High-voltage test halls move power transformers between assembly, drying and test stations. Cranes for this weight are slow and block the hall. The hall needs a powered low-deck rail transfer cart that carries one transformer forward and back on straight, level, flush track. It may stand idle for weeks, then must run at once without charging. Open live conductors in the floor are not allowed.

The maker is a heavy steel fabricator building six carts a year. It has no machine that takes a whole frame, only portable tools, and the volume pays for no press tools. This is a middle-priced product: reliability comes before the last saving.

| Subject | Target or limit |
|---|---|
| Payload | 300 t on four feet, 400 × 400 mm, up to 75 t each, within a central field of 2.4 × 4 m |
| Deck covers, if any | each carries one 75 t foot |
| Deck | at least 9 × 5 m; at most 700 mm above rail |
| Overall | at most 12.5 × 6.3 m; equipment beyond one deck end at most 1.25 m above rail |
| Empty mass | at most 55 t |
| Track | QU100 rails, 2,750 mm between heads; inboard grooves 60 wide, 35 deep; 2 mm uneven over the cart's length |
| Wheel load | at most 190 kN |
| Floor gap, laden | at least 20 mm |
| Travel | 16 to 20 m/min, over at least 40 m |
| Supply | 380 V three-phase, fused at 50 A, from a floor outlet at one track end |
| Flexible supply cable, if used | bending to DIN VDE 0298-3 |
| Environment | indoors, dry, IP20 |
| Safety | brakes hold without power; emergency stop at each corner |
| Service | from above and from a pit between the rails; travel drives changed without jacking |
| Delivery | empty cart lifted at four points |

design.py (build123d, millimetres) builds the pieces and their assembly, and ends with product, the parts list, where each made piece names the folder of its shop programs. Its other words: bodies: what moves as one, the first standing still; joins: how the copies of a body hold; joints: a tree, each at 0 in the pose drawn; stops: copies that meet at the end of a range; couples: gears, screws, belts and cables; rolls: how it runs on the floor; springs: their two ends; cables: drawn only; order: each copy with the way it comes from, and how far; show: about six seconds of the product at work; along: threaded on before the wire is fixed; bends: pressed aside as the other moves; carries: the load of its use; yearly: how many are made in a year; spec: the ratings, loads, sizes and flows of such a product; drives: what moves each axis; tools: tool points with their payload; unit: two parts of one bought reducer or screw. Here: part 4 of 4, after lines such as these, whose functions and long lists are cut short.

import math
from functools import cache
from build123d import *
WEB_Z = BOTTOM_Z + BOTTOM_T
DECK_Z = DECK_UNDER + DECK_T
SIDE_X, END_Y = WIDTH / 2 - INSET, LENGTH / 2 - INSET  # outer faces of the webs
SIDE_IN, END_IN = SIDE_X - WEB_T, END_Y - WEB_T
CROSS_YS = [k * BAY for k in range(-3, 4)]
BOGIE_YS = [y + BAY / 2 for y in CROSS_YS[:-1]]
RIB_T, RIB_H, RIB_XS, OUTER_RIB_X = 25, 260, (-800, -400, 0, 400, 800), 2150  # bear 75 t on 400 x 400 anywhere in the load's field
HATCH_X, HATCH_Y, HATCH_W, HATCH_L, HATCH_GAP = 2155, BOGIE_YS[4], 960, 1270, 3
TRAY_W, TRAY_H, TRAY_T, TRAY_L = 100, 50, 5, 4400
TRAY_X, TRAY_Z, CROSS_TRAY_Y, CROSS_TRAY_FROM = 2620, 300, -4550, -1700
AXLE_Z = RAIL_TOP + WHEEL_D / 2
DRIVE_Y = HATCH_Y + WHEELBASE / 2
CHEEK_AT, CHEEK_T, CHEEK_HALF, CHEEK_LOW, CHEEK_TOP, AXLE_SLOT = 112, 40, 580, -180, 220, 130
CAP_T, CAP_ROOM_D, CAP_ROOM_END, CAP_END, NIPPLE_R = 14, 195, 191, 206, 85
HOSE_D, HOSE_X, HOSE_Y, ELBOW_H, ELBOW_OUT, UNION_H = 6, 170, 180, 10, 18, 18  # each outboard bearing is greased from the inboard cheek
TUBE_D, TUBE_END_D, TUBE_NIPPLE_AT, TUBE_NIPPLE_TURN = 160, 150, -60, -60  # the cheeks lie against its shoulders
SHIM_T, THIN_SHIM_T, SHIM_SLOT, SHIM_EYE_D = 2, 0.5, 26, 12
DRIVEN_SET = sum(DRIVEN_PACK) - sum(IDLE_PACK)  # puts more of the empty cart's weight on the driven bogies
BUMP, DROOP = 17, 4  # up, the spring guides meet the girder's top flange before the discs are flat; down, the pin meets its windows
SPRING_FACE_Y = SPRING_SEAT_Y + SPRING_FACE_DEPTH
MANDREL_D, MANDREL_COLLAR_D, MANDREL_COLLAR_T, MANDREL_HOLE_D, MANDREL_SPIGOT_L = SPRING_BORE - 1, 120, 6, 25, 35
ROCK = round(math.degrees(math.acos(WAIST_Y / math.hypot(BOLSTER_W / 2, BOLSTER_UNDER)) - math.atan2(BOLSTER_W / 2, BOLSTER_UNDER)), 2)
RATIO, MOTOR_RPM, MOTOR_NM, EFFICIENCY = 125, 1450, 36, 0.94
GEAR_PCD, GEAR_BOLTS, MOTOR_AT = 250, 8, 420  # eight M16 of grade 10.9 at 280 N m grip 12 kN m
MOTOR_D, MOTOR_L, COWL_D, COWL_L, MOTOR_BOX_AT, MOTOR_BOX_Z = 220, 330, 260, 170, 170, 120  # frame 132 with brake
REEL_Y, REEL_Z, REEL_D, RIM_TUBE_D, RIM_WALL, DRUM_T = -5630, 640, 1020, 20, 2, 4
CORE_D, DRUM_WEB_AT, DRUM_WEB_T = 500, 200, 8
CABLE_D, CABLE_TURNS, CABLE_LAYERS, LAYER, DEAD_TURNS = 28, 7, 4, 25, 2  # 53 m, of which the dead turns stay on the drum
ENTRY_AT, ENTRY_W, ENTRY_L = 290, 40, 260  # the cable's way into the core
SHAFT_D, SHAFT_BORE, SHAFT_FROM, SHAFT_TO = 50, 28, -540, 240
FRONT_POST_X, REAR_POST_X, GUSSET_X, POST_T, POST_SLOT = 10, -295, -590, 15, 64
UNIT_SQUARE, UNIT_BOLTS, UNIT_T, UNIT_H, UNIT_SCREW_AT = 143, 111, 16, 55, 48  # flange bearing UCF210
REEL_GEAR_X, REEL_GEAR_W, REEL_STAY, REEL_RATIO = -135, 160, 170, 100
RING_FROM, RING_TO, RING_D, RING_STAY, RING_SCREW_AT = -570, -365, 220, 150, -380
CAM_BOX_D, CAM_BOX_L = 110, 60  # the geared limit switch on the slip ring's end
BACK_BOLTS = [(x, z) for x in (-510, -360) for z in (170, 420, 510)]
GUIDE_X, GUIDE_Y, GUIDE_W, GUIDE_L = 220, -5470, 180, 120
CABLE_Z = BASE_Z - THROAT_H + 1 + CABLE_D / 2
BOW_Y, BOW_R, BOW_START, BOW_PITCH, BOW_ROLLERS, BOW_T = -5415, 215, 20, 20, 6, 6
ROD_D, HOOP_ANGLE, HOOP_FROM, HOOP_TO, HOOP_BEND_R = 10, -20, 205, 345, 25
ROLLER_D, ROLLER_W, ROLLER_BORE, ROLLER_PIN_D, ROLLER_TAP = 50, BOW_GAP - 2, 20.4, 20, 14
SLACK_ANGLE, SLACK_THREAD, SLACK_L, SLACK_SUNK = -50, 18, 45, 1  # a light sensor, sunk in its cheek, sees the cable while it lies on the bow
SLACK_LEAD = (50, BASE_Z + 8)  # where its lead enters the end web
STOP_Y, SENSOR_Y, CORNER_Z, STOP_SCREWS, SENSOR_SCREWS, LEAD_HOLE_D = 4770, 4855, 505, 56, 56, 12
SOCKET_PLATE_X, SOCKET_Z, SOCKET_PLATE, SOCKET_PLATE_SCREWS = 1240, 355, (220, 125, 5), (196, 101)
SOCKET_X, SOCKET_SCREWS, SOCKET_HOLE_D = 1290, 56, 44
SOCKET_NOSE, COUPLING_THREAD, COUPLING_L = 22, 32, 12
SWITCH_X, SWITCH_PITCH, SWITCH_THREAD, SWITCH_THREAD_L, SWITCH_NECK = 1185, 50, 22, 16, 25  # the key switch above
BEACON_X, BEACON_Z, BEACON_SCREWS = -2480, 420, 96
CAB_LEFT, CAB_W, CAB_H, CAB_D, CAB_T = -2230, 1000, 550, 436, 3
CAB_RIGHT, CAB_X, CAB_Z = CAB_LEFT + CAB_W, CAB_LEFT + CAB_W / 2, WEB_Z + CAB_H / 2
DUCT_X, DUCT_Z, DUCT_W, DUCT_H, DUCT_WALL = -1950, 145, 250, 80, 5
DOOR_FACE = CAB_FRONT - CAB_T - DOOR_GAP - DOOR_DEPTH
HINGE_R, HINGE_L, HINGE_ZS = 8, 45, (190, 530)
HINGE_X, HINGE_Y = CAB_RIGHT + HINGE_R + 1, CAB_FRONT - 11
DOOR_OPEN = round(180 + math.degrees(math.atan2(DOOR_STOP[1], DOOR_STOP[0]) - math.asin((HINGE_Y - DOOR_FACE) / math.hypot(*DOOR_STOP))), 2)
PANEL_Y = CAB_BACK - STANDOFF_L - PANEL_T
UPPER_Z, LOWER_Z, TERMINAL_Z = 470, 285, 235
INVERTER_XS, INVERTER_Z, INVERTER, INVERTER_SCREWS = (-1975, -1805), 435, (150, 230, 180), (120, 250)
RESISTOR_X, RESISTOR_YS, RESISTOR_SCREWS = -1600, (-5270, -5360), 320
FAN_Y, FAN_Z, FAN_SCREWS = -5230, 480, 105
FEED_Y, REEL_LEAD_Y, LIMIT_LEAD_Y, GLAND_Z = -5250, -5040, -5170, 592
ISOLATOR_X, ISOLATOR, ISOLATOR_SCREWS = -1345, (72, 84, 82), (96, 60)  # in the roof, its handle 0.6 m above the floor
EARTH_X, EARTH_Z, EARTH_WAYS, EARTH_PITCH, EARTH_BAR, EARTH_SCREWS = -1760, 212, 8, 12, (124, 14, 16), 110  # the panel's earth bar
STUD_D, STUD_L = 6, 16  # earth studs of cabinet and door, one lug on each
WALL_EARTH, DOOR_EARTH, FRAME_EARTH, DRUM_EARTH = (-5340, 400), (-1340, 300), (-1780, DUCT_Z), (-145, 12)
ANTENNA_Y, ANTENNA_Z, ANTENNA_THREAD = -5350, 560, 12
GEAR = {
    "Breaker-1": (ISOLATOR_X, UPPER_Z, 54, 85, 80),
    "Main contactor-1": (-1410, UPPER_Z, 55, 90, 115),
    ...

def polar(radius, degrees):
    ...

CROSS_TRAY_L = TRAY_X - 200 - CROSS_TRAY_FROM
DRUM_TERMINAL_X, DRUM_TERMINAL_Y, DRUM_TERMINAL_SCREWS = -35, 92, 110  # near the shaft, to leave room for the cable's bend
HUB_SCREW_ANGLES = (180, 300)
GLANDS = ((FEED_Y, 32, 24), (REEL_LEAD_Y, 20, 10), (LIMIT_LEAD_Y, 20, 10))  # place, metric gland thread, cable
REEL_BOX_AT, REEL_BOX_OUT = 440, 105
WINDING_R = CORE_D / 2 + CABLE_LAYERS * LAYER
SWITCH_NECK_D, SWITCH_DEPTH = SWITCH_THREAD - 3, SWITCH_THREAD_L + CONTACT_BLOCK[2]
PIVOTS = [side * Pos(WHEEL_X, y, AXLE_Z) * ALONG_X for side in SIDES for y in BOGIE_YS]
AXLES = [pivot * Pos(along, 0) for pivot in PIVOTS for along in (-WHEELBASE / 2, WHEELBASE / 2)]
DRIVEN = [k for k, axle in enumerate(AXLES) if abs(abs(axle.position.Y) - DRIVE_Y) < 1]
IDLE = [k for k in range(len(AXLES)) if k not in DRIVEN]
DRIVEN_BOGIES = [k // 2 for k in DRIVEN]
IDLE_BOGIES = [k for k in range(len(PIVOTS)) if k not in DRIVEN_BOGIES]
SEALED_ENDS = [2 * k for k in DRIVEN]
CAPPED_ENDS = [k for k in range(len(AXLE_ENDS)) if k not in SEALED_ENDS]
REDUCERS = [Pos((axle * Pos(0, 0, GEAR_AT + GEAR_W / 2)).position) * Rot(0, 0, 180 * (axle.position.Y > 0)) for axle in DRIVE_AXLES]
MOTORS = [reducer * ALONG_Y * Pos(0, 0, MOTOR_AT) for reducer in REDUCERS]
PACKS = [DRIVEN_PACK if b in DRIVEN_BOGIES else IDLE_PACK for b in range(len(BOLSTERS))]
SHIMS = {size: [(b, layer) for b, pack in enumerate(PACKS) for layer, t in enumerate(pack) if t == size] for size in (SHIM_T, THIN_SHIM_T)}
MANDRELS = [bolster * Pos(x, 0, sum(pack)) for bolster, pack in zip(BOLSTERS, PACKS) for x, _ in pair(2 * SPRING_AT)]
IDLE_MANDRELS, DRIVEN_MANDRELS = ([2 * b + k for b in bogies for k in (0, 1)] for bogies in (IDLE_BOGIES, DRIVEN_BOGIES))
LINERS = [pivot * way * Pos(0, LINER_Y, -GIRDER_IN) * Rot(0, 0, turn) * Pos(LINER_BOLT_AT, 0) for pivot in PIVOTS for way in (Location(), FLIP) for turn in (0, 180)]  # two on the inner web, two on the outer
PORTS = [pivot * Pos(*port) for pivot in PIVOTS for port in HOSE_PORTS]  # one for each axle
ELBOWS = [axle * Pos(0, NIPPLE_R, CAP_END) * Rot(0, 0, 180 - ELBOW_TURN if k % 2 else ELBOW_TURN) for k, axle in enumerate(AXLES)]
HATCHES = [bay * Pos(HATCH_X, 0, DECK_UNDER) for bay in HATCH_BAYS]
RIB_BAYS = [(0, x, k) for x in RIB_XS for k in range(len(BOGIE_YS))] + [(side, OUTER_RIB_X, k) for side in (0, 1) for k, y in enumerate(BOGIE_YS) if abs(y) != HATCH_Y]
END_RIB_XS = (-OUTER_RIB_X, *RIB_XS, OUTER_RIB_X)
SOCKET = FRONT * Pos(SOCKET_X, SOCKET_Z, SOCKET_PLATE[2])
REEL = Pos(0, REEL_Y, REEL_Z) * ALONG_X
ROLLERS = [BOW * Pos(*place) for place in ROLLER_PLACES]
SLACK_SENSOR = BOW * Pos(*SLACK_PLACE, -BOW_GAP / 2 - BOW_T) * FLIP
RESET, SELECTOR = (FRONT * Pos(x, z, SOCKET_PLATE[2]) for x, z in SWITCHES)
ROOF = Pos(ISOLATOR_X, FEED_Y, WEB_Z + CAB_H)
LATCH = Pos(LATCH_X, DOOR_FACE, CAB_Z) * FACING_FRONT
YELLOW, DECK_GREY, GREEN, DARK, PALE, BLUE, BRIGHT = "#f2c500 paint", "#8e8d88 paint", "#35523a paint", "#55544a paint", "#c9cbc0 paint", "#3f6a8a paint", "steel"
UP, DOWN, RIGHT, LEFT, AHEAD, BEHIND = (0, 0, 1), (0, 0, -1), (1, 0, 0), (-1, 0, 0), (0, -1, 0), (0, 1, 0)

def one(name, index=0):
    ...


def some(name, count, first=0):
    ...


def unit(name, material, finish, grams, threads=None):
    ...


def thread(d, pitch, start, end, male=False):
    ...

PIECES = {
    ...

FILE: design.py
    "Pendant socket": unit("pendant socket with screw coupling, 12 poles, 24 V 10 A", "aluminium A380", "#8d9390 paint", 260,
                           [thread(COUPLING_THREAD, 1.5, (0, 0, SOCKET_NOSE), (0, 0, SOCKET_NOSE - COUPLING_L - 2))]),
    "Bridging plug": unit("bridging plug with screw coupling, 12 poles, 24 V 10 A", "aluminium A380", "#8d9390 paint", 60, [thread(COUPLING_THREAD, 1.5, (0, 0, 0), (0, 0, -COUPLING_L), male=True)]),
    **{name: unit(kind, material, finish, grams, [thread(SWITCH_THREAD, 1, (0, 0, 0), (0, 0, -SWITCH_THREAD_L), male=True)]) for name, kind, material, finish, grams in (
        ("Key switch", "key selector head 22 mm, 2 positions", "zinc", "chrome", 55), ("Reset button", "flush push button head 22 mm", "PC", "black plastic", 12))},
    "Contact block": unit("clip-on holder with two switch contact blocks, 24 V 2 A", "PA6 V0", "grey plastic", 25),
    "Switch nut": unit("switch locknut M22 x 1", "PA6", "black plastic", 3, [thread(SWITCH_THREAD, 1, (0, 0, 0), (0, 0, 5))]),
    "Slack sensor": unit("photoelectric sensor M18 with background suppression, 24 V 1 W", "stainless steel 304", BRIGHT, 55, [thread(SLACK_THREAD, 1, (0, 0, SLACK_L - 8), (0, 0, SLACK_SUNK - BOW_T), male=True)]),
    "Slack sensor nut": unit("sensor locknut M18 x 1", "brass C360", "brass", 6, [thread(SLACK_THREAD, 1, (0, 0, 0), (0, 0, 5))]),
}


# ---------------------------------------------------------------- what belongs to each axle, bogie and drive
def wheel_of(k):
    return one("Drive wheel", DRIVEN.index(k)) if k in DRIVEN else one("Wheel", IDLE.index(k))


def axle_of(k):
    return one("Drive axle", DRIVEN.index(k)) if k in DRIVEN else one("Axle", IDLE.index(k))


def cap_of(end):
    return one("Seal cap", SEALED_ENDS.index(end)) if end in SEALED_ENDS else one("Bearing cap", CAPPED_ENDS.index(end))


def pin_of(b):
    return one("Drive pivot pin", DRIVEN_BOGIES.index(b)) if b in DRIVEN_BOGIES else one("Pivot pin", IDLE_BOGIES.index(b))


def stack_of(k):
    return one("Drive spring stack", DRIVEN_MANDRELS.index(k)) if k in DRIVEN_MANDRELS else one("Spring stack", IDLE_MANDRELS.index(k))


def shims_of(b):
    """From the lowest up."""
    return [one("Spring shim" if t == SHIM_T else "Thin shim", SHIMS[t].index((b, layer))) for layer, t in enumerate(PACKS[b])]


def nipples_of(b):
    """Two in the inboard caps, two in the inboard cheek."""
    return some("Grease nipple", 2, 2 * b) + some("Grease nipple", 2, len(AXLES) + 2 * b)


def outboard(b):
    return RIGHT if b < len(BOGIE_YS) else LEFT


def against(way):
    return tuple(-v for v in way)


def wheel_body(k):
    copies = [wheel_of(k), axle_of(k), one("Spacer", k), *some("Bearing inner ring", 2, 2 * k), *some("Locknut", 2, 2 * k)]
    if k in DRIVEN:
        copies += [one(name, DRIVEN.index(k)) for name in ("Wheel key", "Reducer key", "Reducer output", "Retaining disc", "Lock washer", "Retaining bolt")]
    return copies


def bolster_body(b):
    return [one("Bolster top", b), pin_of(b), one("Keeper", b), *shims_of(b), *(copy for name in ("Bolster leg", "Spring guide", "Keeper bolt") for copy in some(name, 2, 2 * b))]


def bogie_body(b):
    copies = [one("Pivot tube", b), one("Pivot nipple", b), one("Bogie tie", b), *some("Locating ring", 4, 4 * b), *some("Bogie cheek", 2, 2 * b), *some("Pivot bush", 2, 2 * b), *some("Cap bolt", 16, 16 * b)]
    copies += nipples_of(b) + some("Grease union", 2, 2 * b) + some("Grease elbow", 2, 2 * b)
    for end in range(4 * b, 4 * b + 4):
        copies += [cap_of(end), *(one(name, end) for name in ("Bearing housing", "Axle seal", "Bearing outer ring"))]
    if b in DRIVEN_BOGIES:
        d = DRIVEN_BOGIES.index(b)
        copies += [one(name, d) for name in ("Neck seal", "Reducer case", "Motor frame", "Motor brake", "Motor cowl", "Torque arm", "Rubber bush")]
        copies += some("Motor bolt", 4, 4 * d) + some("Arm bolt", GEAR_BOLTS, GEAR_BOLTS * d)
    return copies


BOGIES, WHEELS, DRIVES, LINES = range(len(PIVOTS)), range(len(AXLES)), range(len(DRIVEN)), len(CROSS_YS)
BODIES = {
    "frame": some("Deck plate", 2),
    **{f"bolster {b + 1}": bolster_body(b) for b in BOGIES},
    **{f"bogie {b + 1}": bogie_body(b) for b in BOGIES},
    **{f"wheel {k + 1}": wheel_body(k) for k in WHEELS},
    **{f"rotor {d + 1}": [one("Motor rotor", d), one("Reducer input", d)] for d in DRIVES},
    "reel": ["Reel shaft-1", "Reel hub-1", "Inner disc-1", "Outer disc-1", "Drum web-1", "Drum core-1", "Drum cover-1", "Data plate-1", "Cable winding-1", "Drum terminal-1", "Reel gear output-1", "Slip ring rotor-1",
             *some("Drum rim", 2), *some("Reel key", 2), *some("Bearing insert", 2), *some("Insert screw", 2), *some("Set screw", 3), *some("Cover bolt", 6), *some("Cover nut", 6), *some("Rivet", 4), *some("Terminal screw", 2), "Drum earth bolt-1"],
    **{f"roller {k + 1}": [one("Cable roller", k)] for k in range(BOW_ROLLERS)},
    "isolator": ["Isolator handle-1"],
    "door": ["Cabinet door-1", "Door gasket-1", "Latch body-1", "Earth stud-2", "Earth nut-2", *some("Latch screw", 2), *some("Latch nut", 2), *some("Hinge socket", 2)],
    "latch": ["Latch stud-1"],
}


def point(place):
    return [round(v, 3) for v in place.position]


def hinge(name, on, place, axis, **more):
    return {"name": name, "type": "hinge", "on": on, "moves": name, "at": point(place), "axis": list(axis), **more}


def bump(b):
    return BUMP - DRIVEN_SET * (b in DRIVEN_BOGIES)


JOINTS = [
    *[{**hinge(f"bolster {b + 1}", "frame", PIVOTS[b], UP, range=[-DROOP, bump(b)]), "type": "slide"} for b in BOGIES],
    # The rail under its two wheels sets each bogie
    *[hinge(f"bogie {b + 1}", f"bolster {b + 1}", PIVOTS[b], RIGHT, range=[-ROCK, ROCK], holds_by="load") for b in BOGIES],
    *[hinge(f"wheel {k + 1}", f"bogie {k // 2 + 1}", AXLES[k], RIGHT) for k in WHEELS],
    *[hinge(f"rotor {d + 1}", f"bogie {DRIVEN_BOGIES[d] + 1}", MOTORS[d], BEHIND) for d in DRIVES],
    # Drawn with the drum full; the cam limit switch ends the range both ways.
    hinge("reel", "frame", REEL * Pos(0, 0, FRONT_POST_X + POST_T + UNIT_H / 2), RIGHT, range=[-360 * (CABLE_TURNS * CABLE_LAYERS - DEAD_TURNS), 0]),
    *[hinge(f"roller {k + 1}", "frame", roller, RIGHT) for k, roller in enumerate(ROLLERS)],
    hinge("isolator", "frame", ROOF, UP, range=[0, 90], holds_by=["Isolator-1", "Isolator handle-1"]),
    hinge("door", "frame", Pos(HINGE_X, HINGE_Y, HINGE_ZS[0]), UP, range=[0, DOOR_OPEN], after={"latch": 90}, lifts_off=True, holds_by="hand"),
    hinge("latch", "door", LATCH, AHEAD, holds_by=["Latch stud-1", "Cabinet front-1"]),
]
END_STOPS = [
    *[{"joint": f"bolster {b + 1}", "at": bump(b), "between": [one("Spring guide", 2 * b), one("Girder top flange", b // len(BOGIE_YS))]} for b in BOGIES],
    *[{"joint": f"bolster {b + 1}", "at": -DROOP, "between": [pin_of(b), one("Outer girder web", b // len(BOGIE_YS))]} for b in BOGIES],
    {"joint": "door", "at": DOOR_OPEN, "between": ["Cabinet door-1", "Bracket base-1"]},
]
SPRINGS = [{"copy": stack_of(k), "from": ["frame", [*point(mandrel)[:2], AXLE_Z + SPRING_FACE_Y]], "to": [f"bolster {k // 2 + 1}", point(mandrel * Pos(0, 0, MANDREL_COLLAR_T))]} for k, mandrel in enumerate(MANDRELS)]


# ---------------------------------------------------------------- joins
# MAG welds: full-penetration butts between flanges and deck plates, fillets elsewhere. Beads and bevels are not drawn
def welds(copy, *others):
    return [[copy, other, "weld"] for other in others]


def frame_welds():
    end_webs = ["Front web-1", "Rear web-1"]
    joins = welds("Deck plate-1", "Deck plate-2") + welds("Cable duct-1", "Front web-1") + welds("Front web-1", *some("Cabinet stand", 2))
    joins += welds("Cross tray-1", *some("Inner girder web", 2), *some("Outer girder web", 2))
    for s in (0, 1):
        deck, top, web, foot = (one(name, s) for name in ("Deck plate", "Side top flange", "Side web", "Side bottom flange"))
        girder, inner, outer = (one(name, s) for name in ("Girder top flange", "Inner girder web", "Outer girder web"))
        joins += welds(deck, top, girder, *some("End top flange", 2))
        joins += welds(top, web, *some("End top flange", 2))
        joins += welds(web, foot, *end_webs) + welds(foot, *some("End bottom flange", 2)) + welds(girder, *some("End top flange", 2))
        joins += [join for lug in some("Lifting lug", 4, 4 * s) for join in welds(lug, web, top, foot)]
        joins += welds(one("End top flange", s), end_webs[s]) + welds(one("End bottom flange", s), end_webs[s])
        joins += welds(inner, girder, one("Inner girder foot", s), *end_webs) + welds(outer, girder, one("Outer girder foot", s), *some("Girder end foot", 2, 2 * s), *end_webs)
        for k in range(LINES):
            n = s * LINES + k
            outer_foot = one("Outer girder foot", s) if abs(CROSS_YS[k]) < DRIVE_Y else one("Girder end foot", 2 * s + (CROSS_YS[k] > 0))
            joins += welds(girder, one("Diaphragm", n), one("Cross top flange", k), one("Outrigger top flange", n)) + welds(top, one("Outrigger top flange", n))
            joins += welds(one("Cross bottom flange", k), one("Inner girder foot", s)) + welds(one("Outrigger bottom flange", n), outer_foot, foot)
            joins += welds(one("Diaphragm", n), inner, outer) + welds(inner, one("Cross web", k)) + welds(deck, one("Cross top flange", k), one("Outrigger top flange", n))
            joins += welds(one("Outrigger web", n), outer, web, one("Outrigger top flange", n), one("Outrigger bottom flange", n), one("Cable tray", 2 * s + (k > LINES // 2)))
        for b in range(s * len(BOGIE_YS), (s + 1) * len(BOGIE_YS)):
            joins += welds(one("Spring seat", b), girder, inner, outer) + welds(inner, *some("Bolster guide", 2, 4 * b)) + welds(outer, *some("Bolster guide", 2, 4 * b + 2))
        for k, x in enumerate(END_RIB_XS):
            side, rib = s if x > 0 else 1 - s, one("End rib", s * len(END_RIB_XS) + k)
            beam = one("Outrigger web", side * LINES + (LINES - 1) * (x > 0)) if abs(x) == OUTER_RIB_X else one("Cross web", (LINES - 1, 0)[s])
            # The middle ribs back the deck's butt seam and are welded to both plates through it, which is not listed
            joins += welds(rib, beam, end_webs[1 - s], *([one("Deck plate", side)] if x else []))
    for h in range(len(HATCHES)):
        s, bay = h // 2, BOGIE_YS.index((-HATCH_Y, HATCH_Y)[h % 2])
        joins += welds(one("Hatch", h), one("Hatch rib", h), one("Hatch cross rib", h)) + welds(one("Hatch rib", h), one("Hatch cross rib", h))
        joins += welds(one("Side gusset", h), one("Side web", s), one("Side top flange", s))
        for k in (0, 1):
            joins += welds(one("Outrigger gusset", 2 * h + k), one("Outrigger web", s * LINES + bay + k), one("Outrigger top flange", s * LINES + bay + k))
    for k in range(LINES):
        joins += welds(one("Cross web", k), one("Cross top flange", k), one("Cross bottom flange", k))
    for n, (s, x, k) in enumerate(RIB_BAYS):
        beams = some("Outrigger web", 2, s * LINES + k) if x == OUTER_RIB_X else some("Cross web", 2, k)
        joins += welds(one("Deck rib", n), one("Deck plate", s if x >= 0 else 1), *beams)
    return joins


def running_gear_joins():
    joins = []
    for b in BOGIES:
        cheeks = some("Bogie cheek", 2, 2 * b)
        joins += welds(one("Pivot tube", b), *cheeks) + welds(one("Bogie tie", b), *cheeks)
        joins += welds(one("Bolster top", b), *some("Bolster leg", 2, 2 * b))
        joins += [[bush, one("Pivot tube", b), "press"] for bush in some("Pivot bush", 2, 2 * b)]
    for k in WHEELS:
        joins.append([axle_of(k), wheel_of(k), "press"])
        for end in (2 * k, 2 * k + 1):
            joins += [[axle_of(k), one("Bearing inner ring", end), "press"], [one("Axle seal", end), one("Bearing housing", end), "press"]]
    for d in DRIVES:
        joins += [[one(inner, d), one(outer, d), "press"] for inner, outer in (("Neck seal", "Seal cap"), ("Rubber bush", "Torque arm"))]
    return joins


JOINS = [
    *frame_welds(),
    *running_gear_joins(),
    *welds("Bracket base-1", "Bracket back-1", "Front post-1", "Rear post-1", "Bracket gusset-1", "Bracket brace-1"),
    *welds("Bracket back-1", "Rear post-1", "Bracket gusset-1"),
    *welds("Bracket brace-1", "Front post-1", "Rear post-1"),
    *welds("Bow cheek-1", "Guide arm-1", "Cheek rim-1", "Cable hoop-1"),
    *welds("Sensor cheek-1", "Guide arm-1", "Cheek rim-2", "Cable hoop-1"),
    *welds("Reel hub-1", "Inner disc-1", "Drum web-1"),
    *welds("Drum core-1", "Inner disc-1", "Drum web-1", "Outer disc-1"),
    *welds("Drum rim-1", "Inner disc-1"),
    *welds("Drum rim-2", "Outer disc-1"),
    *welds("Cabinet shell-1", "Cabinet fan side-1", "Cabinet gland side-1", "Cabinet front-1"),
    *welds("Cabinet front-1", "Cabinet fan side-1", "Cabinet gland side-1"),
    *welds("Cabinet gland side-1", *some("Hinge post", 2)),
    *welds("Cabinet door-1", *some("Hinge socket", 2)),
    ["Door gasket-1", "Cabinet door-1", "glue"],
    *[[copy, "Cabinet door-1", "press"] for copy in (*some("Latch nut", 2), "Earth stud-2")],
    *[[copy, "Cabinet shell-1", "press"] for copy in (*some("Standoff", 4), *some("Resistor nut", 4), *some("Isolator nut", 4))],
    *[[nut, "Outer disc-1", "press"] for nut in some("Cover nut", 6)],
    ["Earth stud-1", "Cabinet gland side-1", "press"],
    ["Contact block-1", "Key switch-1", "clamp"],
    ["Contact block-2", "Reset button-1", "clamp"],
    *[[copy, {UPPER_Z: "Top-hat rail-1", LOWER_Z: "Top-hat rail-2", TERMINAL_Z: "Terminal rail-1"}[sizes[1]], "clamp"] for copy, sizes in GEAR.items()],
]


# ---------------------------------------------------------------- order of assembly
# Bolts and set screws of the bogies, liners, drives and reel are set with medium threadlocker.
def put(copies, way=None, travel=0):
    copies = [copies] if isinstance(copies, str) else list(copies)
    return {"put": copies, **({"from": list(way), "travel": travel} if way else {})}


def group(name, *steps):
    return {"group": name, "steps": list(steps)}


def both_sides(name, each, travel):
    """Copies that come from the right, then as many from the left."""
    return [put(some(name, each, s * each), way, travel) for s, way in enumerate((RIGHT, LEFT))]


def frame_steps():
    """The frame is welded upside down on its deck, from the middle outward."""
    steps = [put("Deck plate-1"), put("Deck plate-2", LEFT, 100)]
    for name, count in (("Girder top flange", 2), ("Cross top flange", LINES), ("Outrigger top flange", 2 * LINES), ("Side top flange", 2), ("End top flange", 2),
                        ("Inner girder web", 2), ("Diaphragm", 2 * LINES), ("Spring seat", len(BOGIES)), ("Outer girder web", 2), ("Cross web", LINES), ("Outrigger web", 2 * LINES),
                        ("Outrigger gusset", 2 * len(HATCHES)), ("Side gusset", len(HATCHES)), ("Deck rib", len(RIB_BAYS)), ("End rib", 2 * len(END_RIB_XS))):
        steps.append(put(some(name, count), DOWN, 600))
    steps += [put("Cross tray-1", RIGHT, CROSS_TRAY_L + 400), *both_sides("Cable tray", 2, 300)]
    for name, count in (("Front web", 1), ("Rear web", 1), ("Side web", 2), ("Inner girder foot", 2), ("Outer girder foot", 2), ("Girder end foot", 4),
                        ("Cross bottom flange", LINES), ("Outrigger bottom flange", 2 * LINES), ("End bottom flange", 2), ("Side bottom flange", 2)):
        steps.append(put(some(name, count), DOWN, 600))
    return steps + [put(some("Bolster guide", len(LINERS)), DOWN, 600), *both_sides("Lifting lug", 4, 200), put([*some("Cabinet stand", 2), "Cable duct-1"], AHEAD, 200)]


def wheelset_group(k):
    inboard = against(outboard(k // 2))
    keyed = [put(one("Wheel key", DRIVEN.index(k)), UP, 60)] if k in DRIVEN else []
    return group(f"wheelset {k + 1}", put(axle_of(k)), *keyed, put(wheel_of(k), inboard, 300), put(one("Spacer", k), inboard, 150))


def bolster_group(b):
    shims = [put(shim, UP, 20) for shim in shims_of(b)]
    return group(f"bolster {b + 1}", put(one("Bolster top", b)), put(some("Bolster leg", 2, 2 * b), DOWN, 50), *shims, put(some("Spring guide", 2, 2 * b), UP, 60), put([stack_of(2 * b), stack_of(2 * b + 1)], UP, 130))

def bogie_group(b):
    """The bolster rides up into the girder on its bogie, on a short dummy pin that the pivot pin pushes out."""
    out = outboard(b)
    steps = [put(one("Pivot tube", b)), put(one("Bogie cheek", 2 * b), out, 150), put(one("Bogie tie", b), against(out), 100), put(one("Bogie cheek", 2 * b + 1), against(out), 150),
             put(one("Pivot bush", 2 * b), out, 120), put(one("Pivot bush", 2 * b + 1), against(out), 120),
             {"put": some("Grease union", 2, 2 * b), "path": [[40 * v for v in out], [0, 0, 200]]}]
    along, down = polar(1, TUBE_NIPPLE_TURN)
    steps += [put(one("Pivot nipple", b), (0, round(along * out[0], 4), round(down, 4)), 350)]
    steps += [put(f"@wheelset {k + 1}", DOWN, 600) for k in (2 * b, 2 * b + 1)]
    for e, way in enumerate((out, against(out))):
        ends = (4 * b + e, 4 * b + e + 2)
        travel = 650 if set(ends) & set(SEALED_ENDS) else 150
        steps += [put([one(name, end) for end in ends], way, travel) for name in ("Bearing housing", "Axle seal")]
        under, over = ([put([one("Locating ring", end + k) for end in ends], way, travel)] if way == out else [] for k in (0, 1))
        steps += [*under, *[put([one("Bearing inner ring", end), one("Bearing outer ring", end)], way, travel) for end in ends], *over]
        steps += [put([one("Locknut", end) for end in ends], way, travel), put([cap_of(end) for end in ends], way, travel)]
        fittings = some("Grease elbow", 2, 2 * b) if way == out else nipples_of(b)
        steps.append(put(fittings + [copy for end in ends for copy in some("Cap bolt", 4, 4 * end)], way, 80))
    if b in DRIVEN_BOGIES:
        d = DRIVEN_BOGIES.index(b)
        steps += [put(one("Neck seal", d), out, 520), put(one("Reducer key", d), UP, 300)]
    return group(f"bogie {b + 1}", *steps, put(f"@bolster {b + 1}", UP, 400))


def drive_steps(d):
    """A drive is lowered through its hatch and pushed onto the axle."""
    out, along = outboard(DRIVEN_BOGIES[d]), BEHIND if REDUCERS[d].position.Y < 0 else AHEAD
    return [
        group(f"drive {d + 1}",
              put([one(name, d) for name in ("Reducer case", "Reducer output", "Reducer input")]),
              put([one(name, d) for name in ("Motor frame", "Motor rotor", "Motor brake", "Motor cowl")], along, 120),
              *[{"put": some("Motor bolt", 2, 4 * d + first), "path": [[36 * v for v in along], [0, 0, rise]]} for first, rise in ((0, 250), (2, -250))],
              put(one("Torque arm", d), against(out), 60), put([one("Rubber bush", d), *some("Arm bolt", GEAR_BOLTS, GEAR_BOLTS * d)], against(out), 80)),
        {"put": [f"@drive {d + 1}"], "path": [[385 * v for v in out], [30 * v for v in along], [0, 0, 700]]},
        {"put": [one("Retaining disc", d)], "path": [[30 * v for v in out], [0, 0, 500]]},
        put(one("Lock washer", d), out, 80),
        put(one("Retaining bolt", d), out, 80),
    ]


def pin_steps(s):
    inboard, bogies = (LEFT, RIGHT)[s], range(s * len(BOGIE_YS), (s + 1) * len(BOGIE_YS))
    return [{"put": [pin_of(b) for b in bogies], "path": [[720 * v for v in inboard], [0, 0, -600]]},
            {"put": [one("Keeper", b) for b in bogies], "path": [[0, 0, 20], [140 * v for v in inboard], [0, 0, -600]]},
            {"put": some("Keeper bolt", 2 * len(bogies), 2 * bogies[0]), "path": [[140 * v for v in inboard], [0, 0, -600]]}]


def liner_steps():
    """Shims and liners go up between the legs and the webs from below, and come out that way with the bogies in place."""
    steps = [put(some(name, len(LINERS)), DOWN, 400) for name in ("Side shim", "Angle shim", "Bolster liner")]
    for way in (RIGHT, LEFT):
        bolts = [bolt for k, liner in enumerate(LINERS) if liner.z_axis.direction.X * way[0] < 0 for bolt in some("Liner bolt", 2, 2 * k)]
        steps.append({"put": bolts, "path": [[140 * v for v in way], [0, 0, -600]]})
    return steps


REEL_STEPS = [
    group("bracket", put("Bracket base-1"), put("Bracket back-1", UP, 100), put(["Rear post-1", "Front post-1", "Bracket gusset-1"], UP, 700), put("Bracket brace-1", AHEAD, 200)),
    put("@bracket", AHEAD, 300),
    put(some("Bracket bolt", len(BACK_BOLTS)), AHEAD, 80),
    group("reel shaft", put("Reel shaft-1"), put("Reel key-2", UP, 30), put(["Reel gear case-1", "Reel gear output-1", "Reel coupling-1", "Reel motor-1"], RIGHT, 550),
          put(["Flange bearing-1", "Bearing insert-1"], RIGHT, 260), put(["Flange bearing-2", "Bearing insert-2"], LEFT, 300), put([*some("Insert screw", 2), "Reel key-1"], UP, 60)),
    put("@reel shaft", UP, 400),
    put(some("Flange bearing bolt", 4), RIGHT, 60),
    put([*some("Flange bearing bolt", 4, 4), "Stay bolt-1"], LEFT, 60),
    put(["Slip ring stator-1", "Slip ring rotor-1"], LEFT, 300),
    put("Slip ring screw-1", LEFT, 40),
    put("Set screw-1", UP, 100),
    group("outer disc", put("Outer disc-1"), put(some("Cover nut", 6), LEFT, 20)),
    group("drum", put("Reel hub-1"), put("Inner disc-1", LEFT, 60), put("Drum web-1", RIGHT, 80), put("Drum core-1", RIGHT, 250),
          put("Drum rim-1", LEFT, 60), put("@outer disc", RIGHT, 60), put("Drum rim-2", RIGHT, 60),
          put(["Data plate-1", "Drum terminal-1"], RIGHT, 160), put([*some("Rivet", 4), *some("Terminal screw", 2), "Drum earth bolt-1"], RIGHT, 160)),
    put("@drum", RIGHT, 300),
    *[put(one("Set screw", k + 1), (0, *(round(v, 4) for v in polar(1, angle))), 60) for k, angle in enumerate(HUB_SCREW_ANGLES)],
    *[group(f"roller {k + 1}", put(one("Roller pin", k)), put(one("Cable roller", k), RIGHT, 200)) for k in range(BOW_ROLLERS)],
    group("bow", put("Guide arm-1"), put(["Bow cheek-1", "Sensor cheek-1"], UP, 50), put("Cheek rim-1", RIGHT, 30), put("Cheek rim-2", LEFT, 30), put("Cable hoop-1", (0, *(round(v, 4) for v in polar(1, HOOP_ANGLE))), 100),
          put("Slack sensor-1", LEFT, 40), put("Slack sensor nut-1", LEFT, 60),
          *[put(f"@roller {k + 1}", (0, *(round(v, 4) for v in polar(-1, BOW_START - k * BOW_PITCH))), 350) for k in range(BOW_ROLLERS)], *both_sides("Roller screw", BOW_ROLLERS, 40),
          put("Cable guide-1", DOWN, 60), put(some("Guide washer", 4), DOWN, 80), put(some("Guide screw", 4), DOWN, 80)),
    {"put": ["@bow"], "path": [[0, 160, 0], [450, 0, 0]]},
    put(some("Guide arm bolt", 4), UP, 60),
    {"put": ["Cable winding-1"], "in_place": "wound"},
    put("Drum cover-1", RIGHT, 40),
    put(some("Cover bolt", 6), RIGHT, 40),
]


def rail_steps(z):
    return [put(copy, RIGHT, 450) if z != TERMINAL_Z else put(copy, LEFT, 400) for copy, sizes in sorted(GEAR.items(), key=lambda item: item[1][0]) if sizes[1] == z]


CABINET_STEPS = [
    group("panel", put("Mounting panel-1"), put([*some("Top-hat rail", 2), "Terminal rail-1", *some("Inverter", 2), "Earth bar-1"], AHEAD, 60),
          put([*some("Rail screw", 6), *some("Inverter screw", 8), *some("Earth bar screw", 2)], AHEAD, 220), *rail_steps(UPPER_Z), *rail_steps(LOWER_Z), *rail_steps(TERMINAL_Z)),
    group("cabinet", put("Cabinet shell-1"), put("Cabinet fan side-1", LEFT, 40), put("Cabinet gland side-1", RIGHT, 40), put("Cabinet front-1", AHEAD, 40), put(some("Hinge post", 2), RIGHT, 60),
          put(some("Standoff", 4), BEHIND, 40), put(some("Resistor nut", 4), DOWN, 20), {"put": some("Isolator nut", 4), "path": [[0, 0, -100], [0, -300, 0]]},
          put(["Feed gland-1", *some("Small gland", 2), "Antenna-1", "Earth stud-1"], RIGHT, 40), put(["Feed gland nut-1", *some("Small gland nut", 2), "Antenna nut-1", "Earth nut-1"], LEFT, 30),
          {"put": ["Cabinet fan-1"], "path": [[300, 0, 0], [0, -400, 0]]}, put(some("Fan screw", 4), LEFT, 70), {"put": some("Fan nut", 4), "path": [[300, 0, 0], [0, -400, 0]]},
          {"put": some("Braking resistor", 2), "path": [[0, 0, 100], [0, -350, 0]]}, {"put": some("Resistor screw", 4), "path": [[0, 0, 100], [0, -350, 0]]}),
    *[{"put": [one(name)], "path": [[0, 260, 0], [0, 0, -400]]} for name in ("Earth washer", "Frame earth bolt")],
    put("@cabinet", AHEAD, 200),
    put(some("Cabinet bolt", 4), AHEAD, 500),
    put("@panel", AHEAD, 600),
    put(some("Panel screw", 4), AHEAD, 500),
    put(["Isolator-1", "Isolator handle-1"], UP, 120),
    put(some("Isolator screw", 4), UP, 60),
    group("door", put("Cabinet door-1"), put(some("Hinge socket", 2), RIGHT, 40), put("Earth stud-2", AHEAD, 30), put([*some("Latch nut", 2), "Earth nut-2", "Door gasket-1"], BEHIND, 40)),
    {"put": ["@door"], "turn": {"at": [HINGE_X, HINGE_Y, 0], "axis": list(UP), "angle": 90}, "from": list(UP), "travel": 600},
    {**put(["Latch body-1", "Latch stud-1"], AHEAD, 60), "turn": {"at": list(LATCH.position), "axis": list(AHEAD), "angle": 90}},
    put(some("Latch screw", 2), AHEAD, 60),
]

FITTING_STEPS = [
    *[put([one("Stop box", k), one("Stop button", k)], outboard(k * 3), 150) for k in range(4)],
    *both_sides("End sensor", 2, 150),
    *[put([*some("Fitting screw", 4, 4 * s), *some("Fitting screw", 4, 8 + 4 * s)], way, 150) for s, way in enumerate((RIGHT, LEFT))],
    group("socket plate", put("Socket plate-1"), put(["Key switch-1", "Reset button-1"], AHEAD, 60), put(some("Switch nut", 2), BEHIND, 60), put(some("Contact block", 2), BEHIND, 60)),
    put("@socket plate", AHEAD, 150),
    put("Beacon-1", AHEAD, 150),
    put([*some("Fitting screw", 2, 16), *some("Socket plate screw", 4), "Pendant socket-1"], AHEAD, 150),
    put([*some("Socket screw", 2), "Bridging plug-1"], AHEAD, 150),
    put("Beacon-2", BEHIND, 150),
    put(some("Fitting screw", 2, 18), BEHIND, 150),
]

ORDER = [
    *frame_steps(),
    *[step for b in BOGIES for step in (wheelset_group(2 * b), wheelset_group(2 * b + 1), bolster_group(b), bogie_group(b), put(f"@bogie {b + 1}", DOWN, 700))],
    *pin_steps(0), *pin_steps(1), *liner_steps(),
    *[step for d in DRIVES for step in drive_steps(d)],
    *FITTING_STEPS, *REEL_STEPS, *CABINET_STEPS,
    *[step for h in range(len(HATCHES)) for step in (group(f"hatch {h + 1}", put(one("Hatch", h)), put(one("Hatch cross rib", h), DOWN, 50), put(one("Hatch rib", h), DOWN, 150)), put(f"@hatch {h + 1}", UP, 250))],
    put([*some("Hatch screw", 16), *some("Hatch plug", 4)], UP, 100),
]


# ---------------------------------------------------------------- cables
def run(d, *bends, finish="black rubber", body="frame", last=None, radius=3.1):
    """A cable along straight runs from bend to bend; the radius of its middle line in each bend counts in diameters."""
    points = [Vector(p) for p in bends]
    ways = [(q - p).normalized() for p, q in zip(points, points[1:])]
    through = [(points[0], ways[0])]
    for point, before, after in zip(points[1:], ways, ways[1:]):
        reach = radius * d * math.tan(math.radians(before.get_angle(after) / 2))
        through += [(point - before * reach, before), (point + after * reach, after)]
    through.append((points[-1], ways[-1]))
    through = [step for k, step in enumerate(through) if k == 0 or (step[0] - through[k - 1][0]).length > 1]
    rows = [[body, [round(v, 2) for v in point], [round(v, 4) for v in way]] for point, way in through]
    rows[-1][0] = last or body
    return {"d": d, "finish": finish, "through": rows}


def lanes(sizes, gap):
    """The middles of cables that lie side by side about 0."""
    return [sum(sizes[:k]) + k * gap + d / 2 - (sum(sizes) + gap * (len(sizes) - 1)) / 2 for k, d in enumerate(sizes)]


MOTOR_CABLE, PENDANT_CABLE, CONTROL_CABLE, CONTROL_WIRE = 16, 11, 7, 5
MAIN_CORE, TAP_CORE, POLE_PITCH = 8, 4.5, 18  # single cores of 16 and 4 mm2
SHAFT_LEAD, INVERTER_FEED, INVERTER_OUT, TAP_CABLE, SMALL_FEED = 20, 13, 11, 10, 7  # 4 x 16, 4 x 6, 4 x 4, 3 x 4 and 4 x 1 mm2
FIELD = [  # side (-1 left), what it feeds, which end of the cart (-1 front), in the order of the terminals
    (-1, "beacon", -1), (-1, "sensor", -1), (-1, "stop", -1), (-1, "stop", 1), (-1, "sensor", 1), (-1, "motor", 1), (-1, "motor", -1),
    (1, "motor", -1), (1, "motor", 1), (1, "beacon", 1), (1, "sensor", 1), (1, "stop", 1), (1, "stop", -1), (1, "sensor", -1), (1, "socket", -1), (1, "slack", -1),
]


def field_cables():
    """From the terminal strip through the duct, along the trays, to each motor and fitting."""
    sizes = [{"motor": MOTOR_CABLE, "socket": PENDANT_CABLE, "slack": CONTROL_WIRE}.get(kind, CONTROL_CABLE) for _, kind, _ in FIELD]
    tray_lanes = [v for s in (-1, 1) for v in lanes([d for d, row in zip(sizes, FIELD) if row[0] == s], 0.5)]
    cables, over = [], TRAY_Z + 100
    for (side, kind, end), d, duct_lane, lane in zip(FIELD, sizes, lanes(sizes, 4), tray_lanes):
        x, y, z = DUCT_X + duct_lane, CROSS_TRAY_Y - side * lane, TRAY_Z + TRAY_T + d / 2 + 0.5
        along, last = side * TRAY_X + lane, None
        way = [(x, PANEL_Y - 25, terminal("Terminal strip-1", -1, 0)[2]), (x, PANEL_Y - 25, DUCT_Z), (x, y, DUCT_Z), (x, y, z)]
        if kind == "motor":
            drive = next(k for k in DRIVES if MOTORS[k].position.X * side > 0 and MOTORS[k].position.Y * end > 0)
            box = (MOTORS[drive] * Pos(0, MOTOR_BOX_Z, MOTOR_BOX_AT)).position
            way += [(along, y, z), (along, box.Y - 400, z), (along, box.Y - 250, box.Z), (along, box.Y - 150, box.Z), (box.X + side * 400, box.Y - 150, box.Z), (box.X + side * 250, box.Y, box.Z), (box.X + side * 65, box.Y, box.Z)]
            last = f"bogie {DRIVEN_BOGIES[drive] + 1}"
        elif kind == "socket":
            way += [(SOCKET_X, y, z), (SOCKET_X, y, over), (SOCKET_X, y - 100, over), (SOCKET_X, y - 200, SOCKET_Z + 10), (SOCKET_X, SOCKET.position.Y + 30, SOCKET_Z + 10)]
        elif kind == "slack":
            (at, low), eye = SLACK_LEAD, (SLACK_SENSOR * Pos(0, 0, SLACK_L)).position
            way += [(at, y, z), (at, y, over), (at, y - 100, over), (at, y - 100, low), (at, eye.Y + 150, low), (at, eye.Y, eye.Z), tuple(eye)]
        elif kind == "beacon":
            at, near = -end * BEACON_X, end * (END_IN - 120)
            way += [(along, y, z), (along, near, z), (at, near, z), (at, near, BEACON_Z), (at, end * END_Y, BEACON_Z)]
        else:
            at = end * (STOP_Y if kind == "stop" else SENSOR_Y)
            way += [(along, y, z), (along, at, z), (along, at, CORNER_Z), (side * SIDE_X, at, CORNER_Z)]
        cables.append(run(d, *way, finish="black rubber" if kind == "motor" else "grey plastic", last=last))
    # Key switch and reset button hang on spare cores of the pendant's cable.
    for switch, socket in ((SELECTOR, SOCKET * Pos(-14, 0, -30)), (RESET, SOCKET * Pos(-6, -12, -30))):
        a, b = socket.position, (switch * Pos(0, 0, -SWITCH_DEPTH)).position
        cables.append(run(CONTROL_WIRE, a, (a.X, b.Y + 25, a.Z), (b.X, b.Y + 25, b.Z), b, finish="grey plastic"))
    return cables


def grease_lines():
    """A hose from each outboard bearing cap, through the outboard cheek, to its nipple in the inboard one."""
    return [run(HOSE_D, *(place.position for place in (elbow * Pos(ELBOW_OUT, 0, ELBOW_H), port * Pos(0, 0, CAP_END + ELBOW_H), port * Pos(0, 0, UNION_H - CHEEK_AT))), finish="black plastic", body=f"bogie {k // 2 + 1}")
            for k, (elbow, port) in enumerate(zip(ELBOWS, PORTS))]


def terminal(copy, up, out, dx=0):
    """A point on top of (up = 1) or under (-1) a unit on the rails, so far out from the panel."""
    x, z, _, high, _ = GEAR[copy]
    return x + dx, PANEL_Y - out, z + up * high / 2


def link(d, start, end, z, finish="black plastic"):
    return run(d, start, (*start[:2], z), (*end[:2], z), end, finish=finish)


def poles(d, start, end, up, z, pitch=POLE_PITCH, count=3):
    """A core for each phase, one behind the other, from a unit to its neighbour on the left."""
    return [link(d, terminal(start, up, 43 + 11 * k, pitch * k - MAIN_CORE / 2), terminal(end, up, 43 + 11 * k, pitch * k + MAIN_CORE / 2), z) for k in range(-1, count - 1)]


INVERTER_UNDER, INVERTER_FLANK = INVERTER_Z - INVERTER[1] / 2, INVERTER_XS[1] + INVERTER[0] / 2
STRIP_TOP, STRIP_END = terminal("Terminal strip-1", 1, 0)[2], DUCT_X + GEAR["Terminal strip-1"][2] / 2


def power_wires():
    black, above = "black plastic", UPPER_Z + 80
    wires = [run(MAIN_CORE, (x, FEED_Y + ISOLATOR[1] / 2, GLAND_Z), (x, y, GLAND_Z), (x, y, z), finish=black) for x, y, z in (terminal("Breaker-1", 1, 43, POLE_PITCH * k) for k in (-1, 0, 1))]
    wires += poles(MAIN_CORE, "Breaker-1", "Main contactor-1", -1, 395)
    wires += poles(MAIN_CORE, "Main contactor-1", "Inverter breaker-1", 1, above) + poles(MAIN_CORE, "Inverter breaker-1", "Inverter breaker-2", 1, above)
    wires += poles(TAP_CORE, "Inverter breaker-2", "Reel starter-1", 1, above, pitch=14) + poles(TAP_CORE, "Reel starter-1", "Brake breaker-1", 1, above, pitch=14, count=2)
    for k, (x, out, low) in enumerate(zip(INVERTER_XS, (145, 128), (250, 270))):
        start = terminal(one("Inverter breaker", k), -1, 40)
        wires += [run(INVERTER_FEED, start, (*start[:2], 380), (start[0], PANEL_Y - out, 380), (start[0], PANEL_Y - out, low), (x + 40, PANEL_Y - out, low), (x + 40, PANEL_Y - out, INVERTER_UNDER), finish=black),
                  run(INVERTER_OUT, (x - 55, PANEL_Y - 25, INVERTER_UNDER), (x - 55, PANEL_Y - 25, STRIP_TOP), finish=black),
                  run(SMALL_FEED, (x, PANEL_Y - 170, INVERTER_UNDER), (x, PANEL_Y - 170, WEB_Z + 22), (x, RESISTOR_YS[1 - k], WEB_Z + 22), (RESISTOR_X - 145, RESISTOR_YS[1 - k], WEB_Z + 22), finish="white plastic")]
    tap, control = terminal("Breaker-1", -1, 14), terminal("Control breaker-1", 1, 14)
    return wires + [
        run(TAP_CABLE, tap, (*tap[:2], 405), (*control[:2], 350), control, finish=black),
        link(SMALL_FEED, terminal("Control breaker-1", -1, 30), terminal("Phase monitor-1", -1, 30), 205),
        link(SMALL_FEED, terminal("Control breaker-1", -1, 45), terminal("Power supply-1", -1, 45, 15), 205),
        link(SMALL_FEED, terminal("Brake breaker-1", -1, 20), terminal("Brake contactor-1", -1, 20), 402),
        link(SMALL_FEED, terminal("Brake contactor-1", -1, 38, -15), terminal("Terminal strip-1", 1, 38, 108), 290),
    ]


def control_wires():
    blue, relay, fan_x = "blue plastic", "Safety relay-1", CAB_LEFT + CAB_T + 19
    command, aerial, supply = terminal("Radio receiver-1", 1, 30, -20), terminal("Radio receiver-1", 1, 40, 20), terminal("Power supply-1", -1, 90)
    torque_off, chain = terminal(relay, 1, 80, -15), terminal(relay, -1, 35, -GEAR[relay][2] / 2)
    return [
        link(CONTROL_WIRE, terminal("Power supply-1", -1, 25, -15), terminal("Radio receiver-1", -1, 25), 208, blue),
        link(CONTROL_WIRE, terminal("Power supply-1", -1, 60, -15), terminal(relay, -1, 60), 208, blue),
        link(CONTROL_WIRE, terminal("Radio receiver-1", 1, 20, -35), terminal(relay, 1, 20), 358, blue),
        link(CONTROL_WIRE, terminal("Phase monitor-1", 1, 55), terminal(relay, 1, 55, 15), 352, blue),
        link(CONTROL_WIRE, terminal("Reel starter-1", -1, 72), terminal(relay, 1, 72, 15), 385, blue),
        link(CONTROL_WIRE, terminal(relay, 1, 92), terminal("Main contactor-1", -1, 92), 400, blue),
        run(CONTROL_WIRE, terminal(relay, 1, 62, -10), terminal("Brake contactor-1", -1, 62, 10), finish=blue),
        run(CONTROL_WIRE, torque_off, (*torque_off[:2], 372), (INVERTER_FLANK, torque_off[1], 372), finish=blue),
        run(CONTROL_WIRE, command, (*command[:2], 372), (INVERTER_FLANK, command[1], 372), finish=blue),
        run(CONTROL_WIRE, (INVERTER_XS[1] - INVERTER[0] / 2, torque_off[1], 372), (INVERTER_XS[0] + INVERTER[0] / 2, torque_off[1], 372), finish=blue),
        *[run(CONTROL_WIRE, (x - 70, PANEL_Y - 40, INVERTER_UNDER), (x - 70, PANEL_Y - 40, STRIP_TOP), finish=blue) for x in INVERTER_XS],
        run(CONTROL_WIRE, (*chain[:2], TERMINAL_Z + 15), (STRIP_END, chain[1], TERMINAL_Z + 15), finish=blue),
        run(CONTROL_WIRE, supply, (*supply[:2], 165), (supply[0], FAN_Y, 165), (fan_x, FAN_Y, 165), (fan_x, FAN_Y, FAN_Z - 60), finish=blue),
        run(3, (CAB_RIGHT - 15, ANTENNA_Y, ANTENNA_Z), (aerial[0], ANTENNA_Y, ANTENNA_Z), (aerial[0], ANTENNA_Y, 365), (*aerial[:2], 365), aerial),
    ]


def earth_wires():
    """One conductor to each way of the earth bar: terminal strip, both inverters, frame, door, cabinet and, past a spare way, the feed. The door's hangs in a loop for its swing."""
    y, lane, feed = PANEL_Y - EARTH_BAR[2] / 2, DUCT_X + DUCT_W / 2 - 11, (ISOLATOR_X + ISOLATOR[0] / 2 - 11, FEED_Y)
    ways = [EARTH_X + EARTH_PITCH * (k - (EARTH_WAYS - 1) / 2) for k in range(EARTH_WAYS)]
    top, under, inverter_x = EARTH_Z + EARTH_BAR[1] / 2, EARTH_Z - EARTH_BAR[1] / 2, INVERTER_XS[0] + 45
    (wall_y, wall_z), (door_x, door_z), (frame_x, _) = WALL_EARTH, DOOR_EARTH, FRAME_EARTH
    drum = (DRUM_WEB_AT + DRUM_WEB_T + 4, REEL_Y + DRUM_EARTH[0], REEL_Z + DRUM_EARTH[1])
    wire = lambda d, *bends, **more: run(d, *bends, finish="green plastic", **more)
    return [
        wire(7, (ways[0], y, top), (ways[0], y, 255), (STRIP_END, y, 255)),
        wire(7, (ways[1], y, top), (ways[1], y, 285), (inverter_x, y, 285), (inverter_x, y, INVERTER_UNDER)),
        wire(7, (ways[2], y, top), (ways[2], y, INVERTER_UNDER)),
        wire(MAIN_CORE, (ways[3], y, under), (ways[3], y, DUCT_Z), (lane, y, DUCT_Z), (lane, 50 - END_IN, DUCT_Z), (frame_x, 50 - END_IN, DUCT_Z), (frame_x, 7 - END_IN, DUCT_Z)),
        wire(5, (ways[4], y, under), (ways[4], y, 112), (-1270, y, 112), (-1270, -5370, 112), (-1270, -5370, 200), (door_x, -5400, 200), (door_x, -5400, door_z), (door_x, DOOR_FACE + STUD_L, door_z), last="door"),
        wire(7, (ways[5], y, under), (ways[5], y, 130), (-1300, y, 130), (-1300, wall_y, 130), (-1300, wall_y, wall_z), (CAB_RIGHT - STUD_L, wall_y, wall_z)),
        wire(MAIN_CORE, (*feed, ROOF.position.Z - ISOLATOR[2]), (*feed, 160), (feed[0], y, 160), (ways[7], y, 160), (ways[7], y, under)),
        wire(7, (drum[0] + 30, REEL_Y + DRUM_TERMINAL_X - 45, REEL_Z + DRUM_TERMINAL_Y), (drum[0] + 30, drum[1], REEL_Z + DRUM_TERMINAL_Y), (drum[0] + 30, *drum[1:]), drum, body="reel"),
    ]


def reel_cables():
    lead_x, (dy, dz) = REEL_GEAR_X - REEL_BOX_OUT, polar(WINDING_R + CABLE_D / 2, 35)
    starter, cams = terminal("Reel starter-1", 1, PANEL_Y - REEL_LEAD_Y), terminal("Terminal strip-1", -1, 38, 107)
    ring_x, ring_y = RING_FROM + 90, REEL_Y + math.sqrt((RING_D / 2) ** 2 - (REEL_Z - GLAND_Z) ** 2)
    cam_x, inside = RING_FROM - CAM_BOX_L / 2, CAB_RIGHT - 45
    entry_y, entry_z = REEL_Y - 63, REEL_Z + CORE_D / 2 - 1  # from the first layer into the terminal box, with 4 diameters on the inside of the bend
    loop = [((GUIDE_Y - GUIDE_L / 2 - 30, CABLE_Z), (1, 0)), ((GUIDE_Y + GUIDE_L / 2, CABLE_Z), (1, 0)), ((-5330, CABLE_Z - 2), (1, 0)), ((-5150, 185), (0.55, 0.835)), ((-5085, 420), (0, 1)), ((REEL_Y + dy, REEL_Z + dz), polar(1, 125))]
    return [
        {"d": CABLE_D, "finish": "black rubber", "through": [["frame", [GUIDE_X, *at], [0, *way]] for at, way in loop]},
        run(CABLE_D, (ENTRY_AT, entry_y + 129, entry_z), (ENTRY_AT, entry_y, entry_z), (ENTRY_AT, entry_y, REEL_Z + DRUM_TERMINAL_Y + 28), body="reel", radius=4.5),
        run(SHAFT_LEAD, (ENTRY_AT + 8, REEL_Y, REEL_Z + DRUM_TERMINAL_Y - 30), (ENTRY_AT + 8, REEL_Y, REEL_Z), (SHAFT_FROM, REEL_Y, REEL_Z), body="reel"),
        run(GLANDS[0][2] - 1, (ring_x, ring_y, GLAND_Z), (ring_x, FEED_Y, GLAND_Z), (ISOLATOR_X + ISOLATOR[0] / 2, FEED_Y, GLAND_Z)),
        run(GLANDS[1][2] - 1, starter, (*starter[:2], GLAND_Z), (lead_x, REEL_LEAD_Y, GLAND_Z), (lead_x, REEL_Y + REEL_BOX_AT + 50, GLAND_Z)),
        run(GLANDS[2][2] - 1, (cam_x, REEL_Y + CAM_BOX_D / 2, REEL_Z), (cam_x, LIMIT_LEAD_Y, REEL_Z), (cam_x - 150, LIMIT_LEAD_Y, REEL_Z), (cam_x - 350, LIMIT_LEAD_Y, GLAND_Z), (inside, LIMIT_LEAD_Y, GLAND_Z),
            (inside, LIMIT_LEAD_Y, 176), (cams[0], LIMIT_LEAD_Y, 176), (*cams[:2], 176), cams, finish="grey plastic"),
    ]


# Supply rails
#   380 V 3~, 50 A, fused at the floor feed: reeling cable 4 x 25 mm2 (55 A when wound in four layers), drum terminal, 4 x 16 mm2 through the shaft,
#   slip ring and isolator, and 16 mm2 cores to the C50 breaker. The load is 48 A at most, 24 A running laden, 74 A for the seconds of a start.
#   380 V 3~ switched, 50 A, 16 mm2: from the main contactor to a C32 breaker and 4 x 6 mm2 for each inverter; short 4 mm2 taps go on to reel starter and brake breaker.
#   380 V switched, 4 A: from the brake breaker to the brake contactor. The brakes are released only through the main and the brake contactor in series.
#   380 V 3~, 6 A: by a short 4 mm2 tap ahead of the main contactor to the control breaker, and from it to phase monitor and power supply.
#   Earth: the cable's fourth core to the drum, through the slip ring and in 16 mm2 to the earth bar on the panel; from a way of its own to each of frame (16 mm2), terminal strip, inverters, cabinet and door.
#   24 V, 5 A: from the power supply to safety relay, radio receiver, contactor coils, sensors, beacons and fan.
#   Travel motors, 11.5 A each, 18 A peak: inverter 1 feeds the front pair, inverter 2 the rear, so that left and right turn alike; cables 4 x 4 + 4 x 1.5 mm2.
#   Their brakes, 0.3 A each: two small cores of the same cables, from the brake contactor, which the inverters' run signal closes through the safety relay.
#   Braking resistors: one on each inverter's chopper.
#   Reel motor with its brake, 2 A: reel starter, 4 x 1.5 mm2.
#   In series on the safety relay, in every mode: four stop buttons, the radio's stop, the pendant's stop (or the bridging plug, while no pendant is plugged in),
#   the reel starter's trip contact, the thermostats of motors and resistors, and the phase monitor. Nothing in this chain passes through the key switch.
#   The relay drops the main contactor, the brake contactor and the inverters' safe torque off. It closes again only by the reset button or a station's start button,
#   through both contactors' mirror contacts and with the travel contacts open, so a reset starts no move.
#   Key switch, radio or pendant: it feeds the hold-to-run travel contacts of that station, and nothing else.
#   Cam limit switch, by the terminal strip: 'drum empty' opens the inverters' limit input for +y only, 'drum full' that for -y only, so the cart is driven back off either from the station.
#   Half a turn past 'drum empty' a third cam opens safe torque off and the brake contactor, behind the relay; only the station's hold-to-run contact for -y bridges it.
#   Four end-of-track sensors, and the slack sensor, which holds the travel until the reel has drawn the cable taut: inverter inputs, by the terminal strip.
#   Two beacons: the inverters' run relay.
CABLES = [*reel_cables(), *power_wires(), *control_wires(), *earth_wires(), *field_cables(), *grease_lines()]

WHEEL_TORQUE = round(MOTOR_NM * RATIO * EFFICIENCY, -2)
REEL_TORQUE, REEL_RPM = 150, 1400  # the coupling slips at this torque, whichever way the drum turns
PAYLOAD_KG, SHOW_RUN = 300000, 1400

product = {
    "name": "300 t rail transfer cart with cable reel",
    "yearly": 6,
    "pieces": PIECES,
    "bodies": BODIES,
    "joins": JOINS,
    "joints": JOINTS,
    "stops": END_STOPS,
    "springs": SPRINGS,
    "couples": [{"follows": f"rotor {d + 1}", "drive": f"wheel {DRIVEN[d] + 1}", "ratio": RATIO, "between": [one("Reducer input", d), one("Reducer output", d)], "unit": True} for d in DRIVES],
    "rolls": {"along": list(BEHIND), "wheels": [[f"wheel {k + 1}", wheel_of(k)] for k in WHEELS]},
    "drives": [{"joint": f"wheel {DRIVEN[d] + 1}", "by": [one("Motor frame", d), one("Motor rotor", d)], "rated": WHEEL_TORQUE, "peak": 1.6 * WHEEL_TORQUE, "speed": MOTOR_RPM * 6 / RATIO, "brake": True} for d in DRIVES]
              + [{"joint": "reel", "by": ["Reel gear case-1", "Reel gear output-1"], "rated": REEL_TORQUE, "peak": REEL_TORQUE, "speed": REEL_RPM * 6 / REEL_RATIO, "brake": True}],
    "tools": [{"on": "Deck plate-1", "at": [0, 0, DECK_Z], "payload_kg": PAYLOAD_KG}],
    "bends": [["Door gasket-1", "Cabinet front-1"]],
    "cables": CABLES,
    "order": ORDER,
    "show": [{"move": {"roll": SHOW_RUN, "reel": -round(math.degrees(SHOW_RUN / WINDING_R)), **{f"roller {k + 1}": -round(math.degrees(2 * SHOW_RUN / ROLLER_D)) for k in range(BOW_ROLLERS)}}, "seconds": 5, "steady": True},
             {"move": {"isolator": 90}, "seconds": 0.5}, {"move": {"latch": 90}, "seconds": 0.5}, {"move": {"door": 95}, "seconds": 1.5}],
    "carries": [{"on": some("Deck plate", 2), "newtons": PAYLOAD_KG * 9.81}],
    "spec": {"grams": 50e6, "size": [None, None, None], "volts": 380, "watts": 23000, "ip": 20},
}
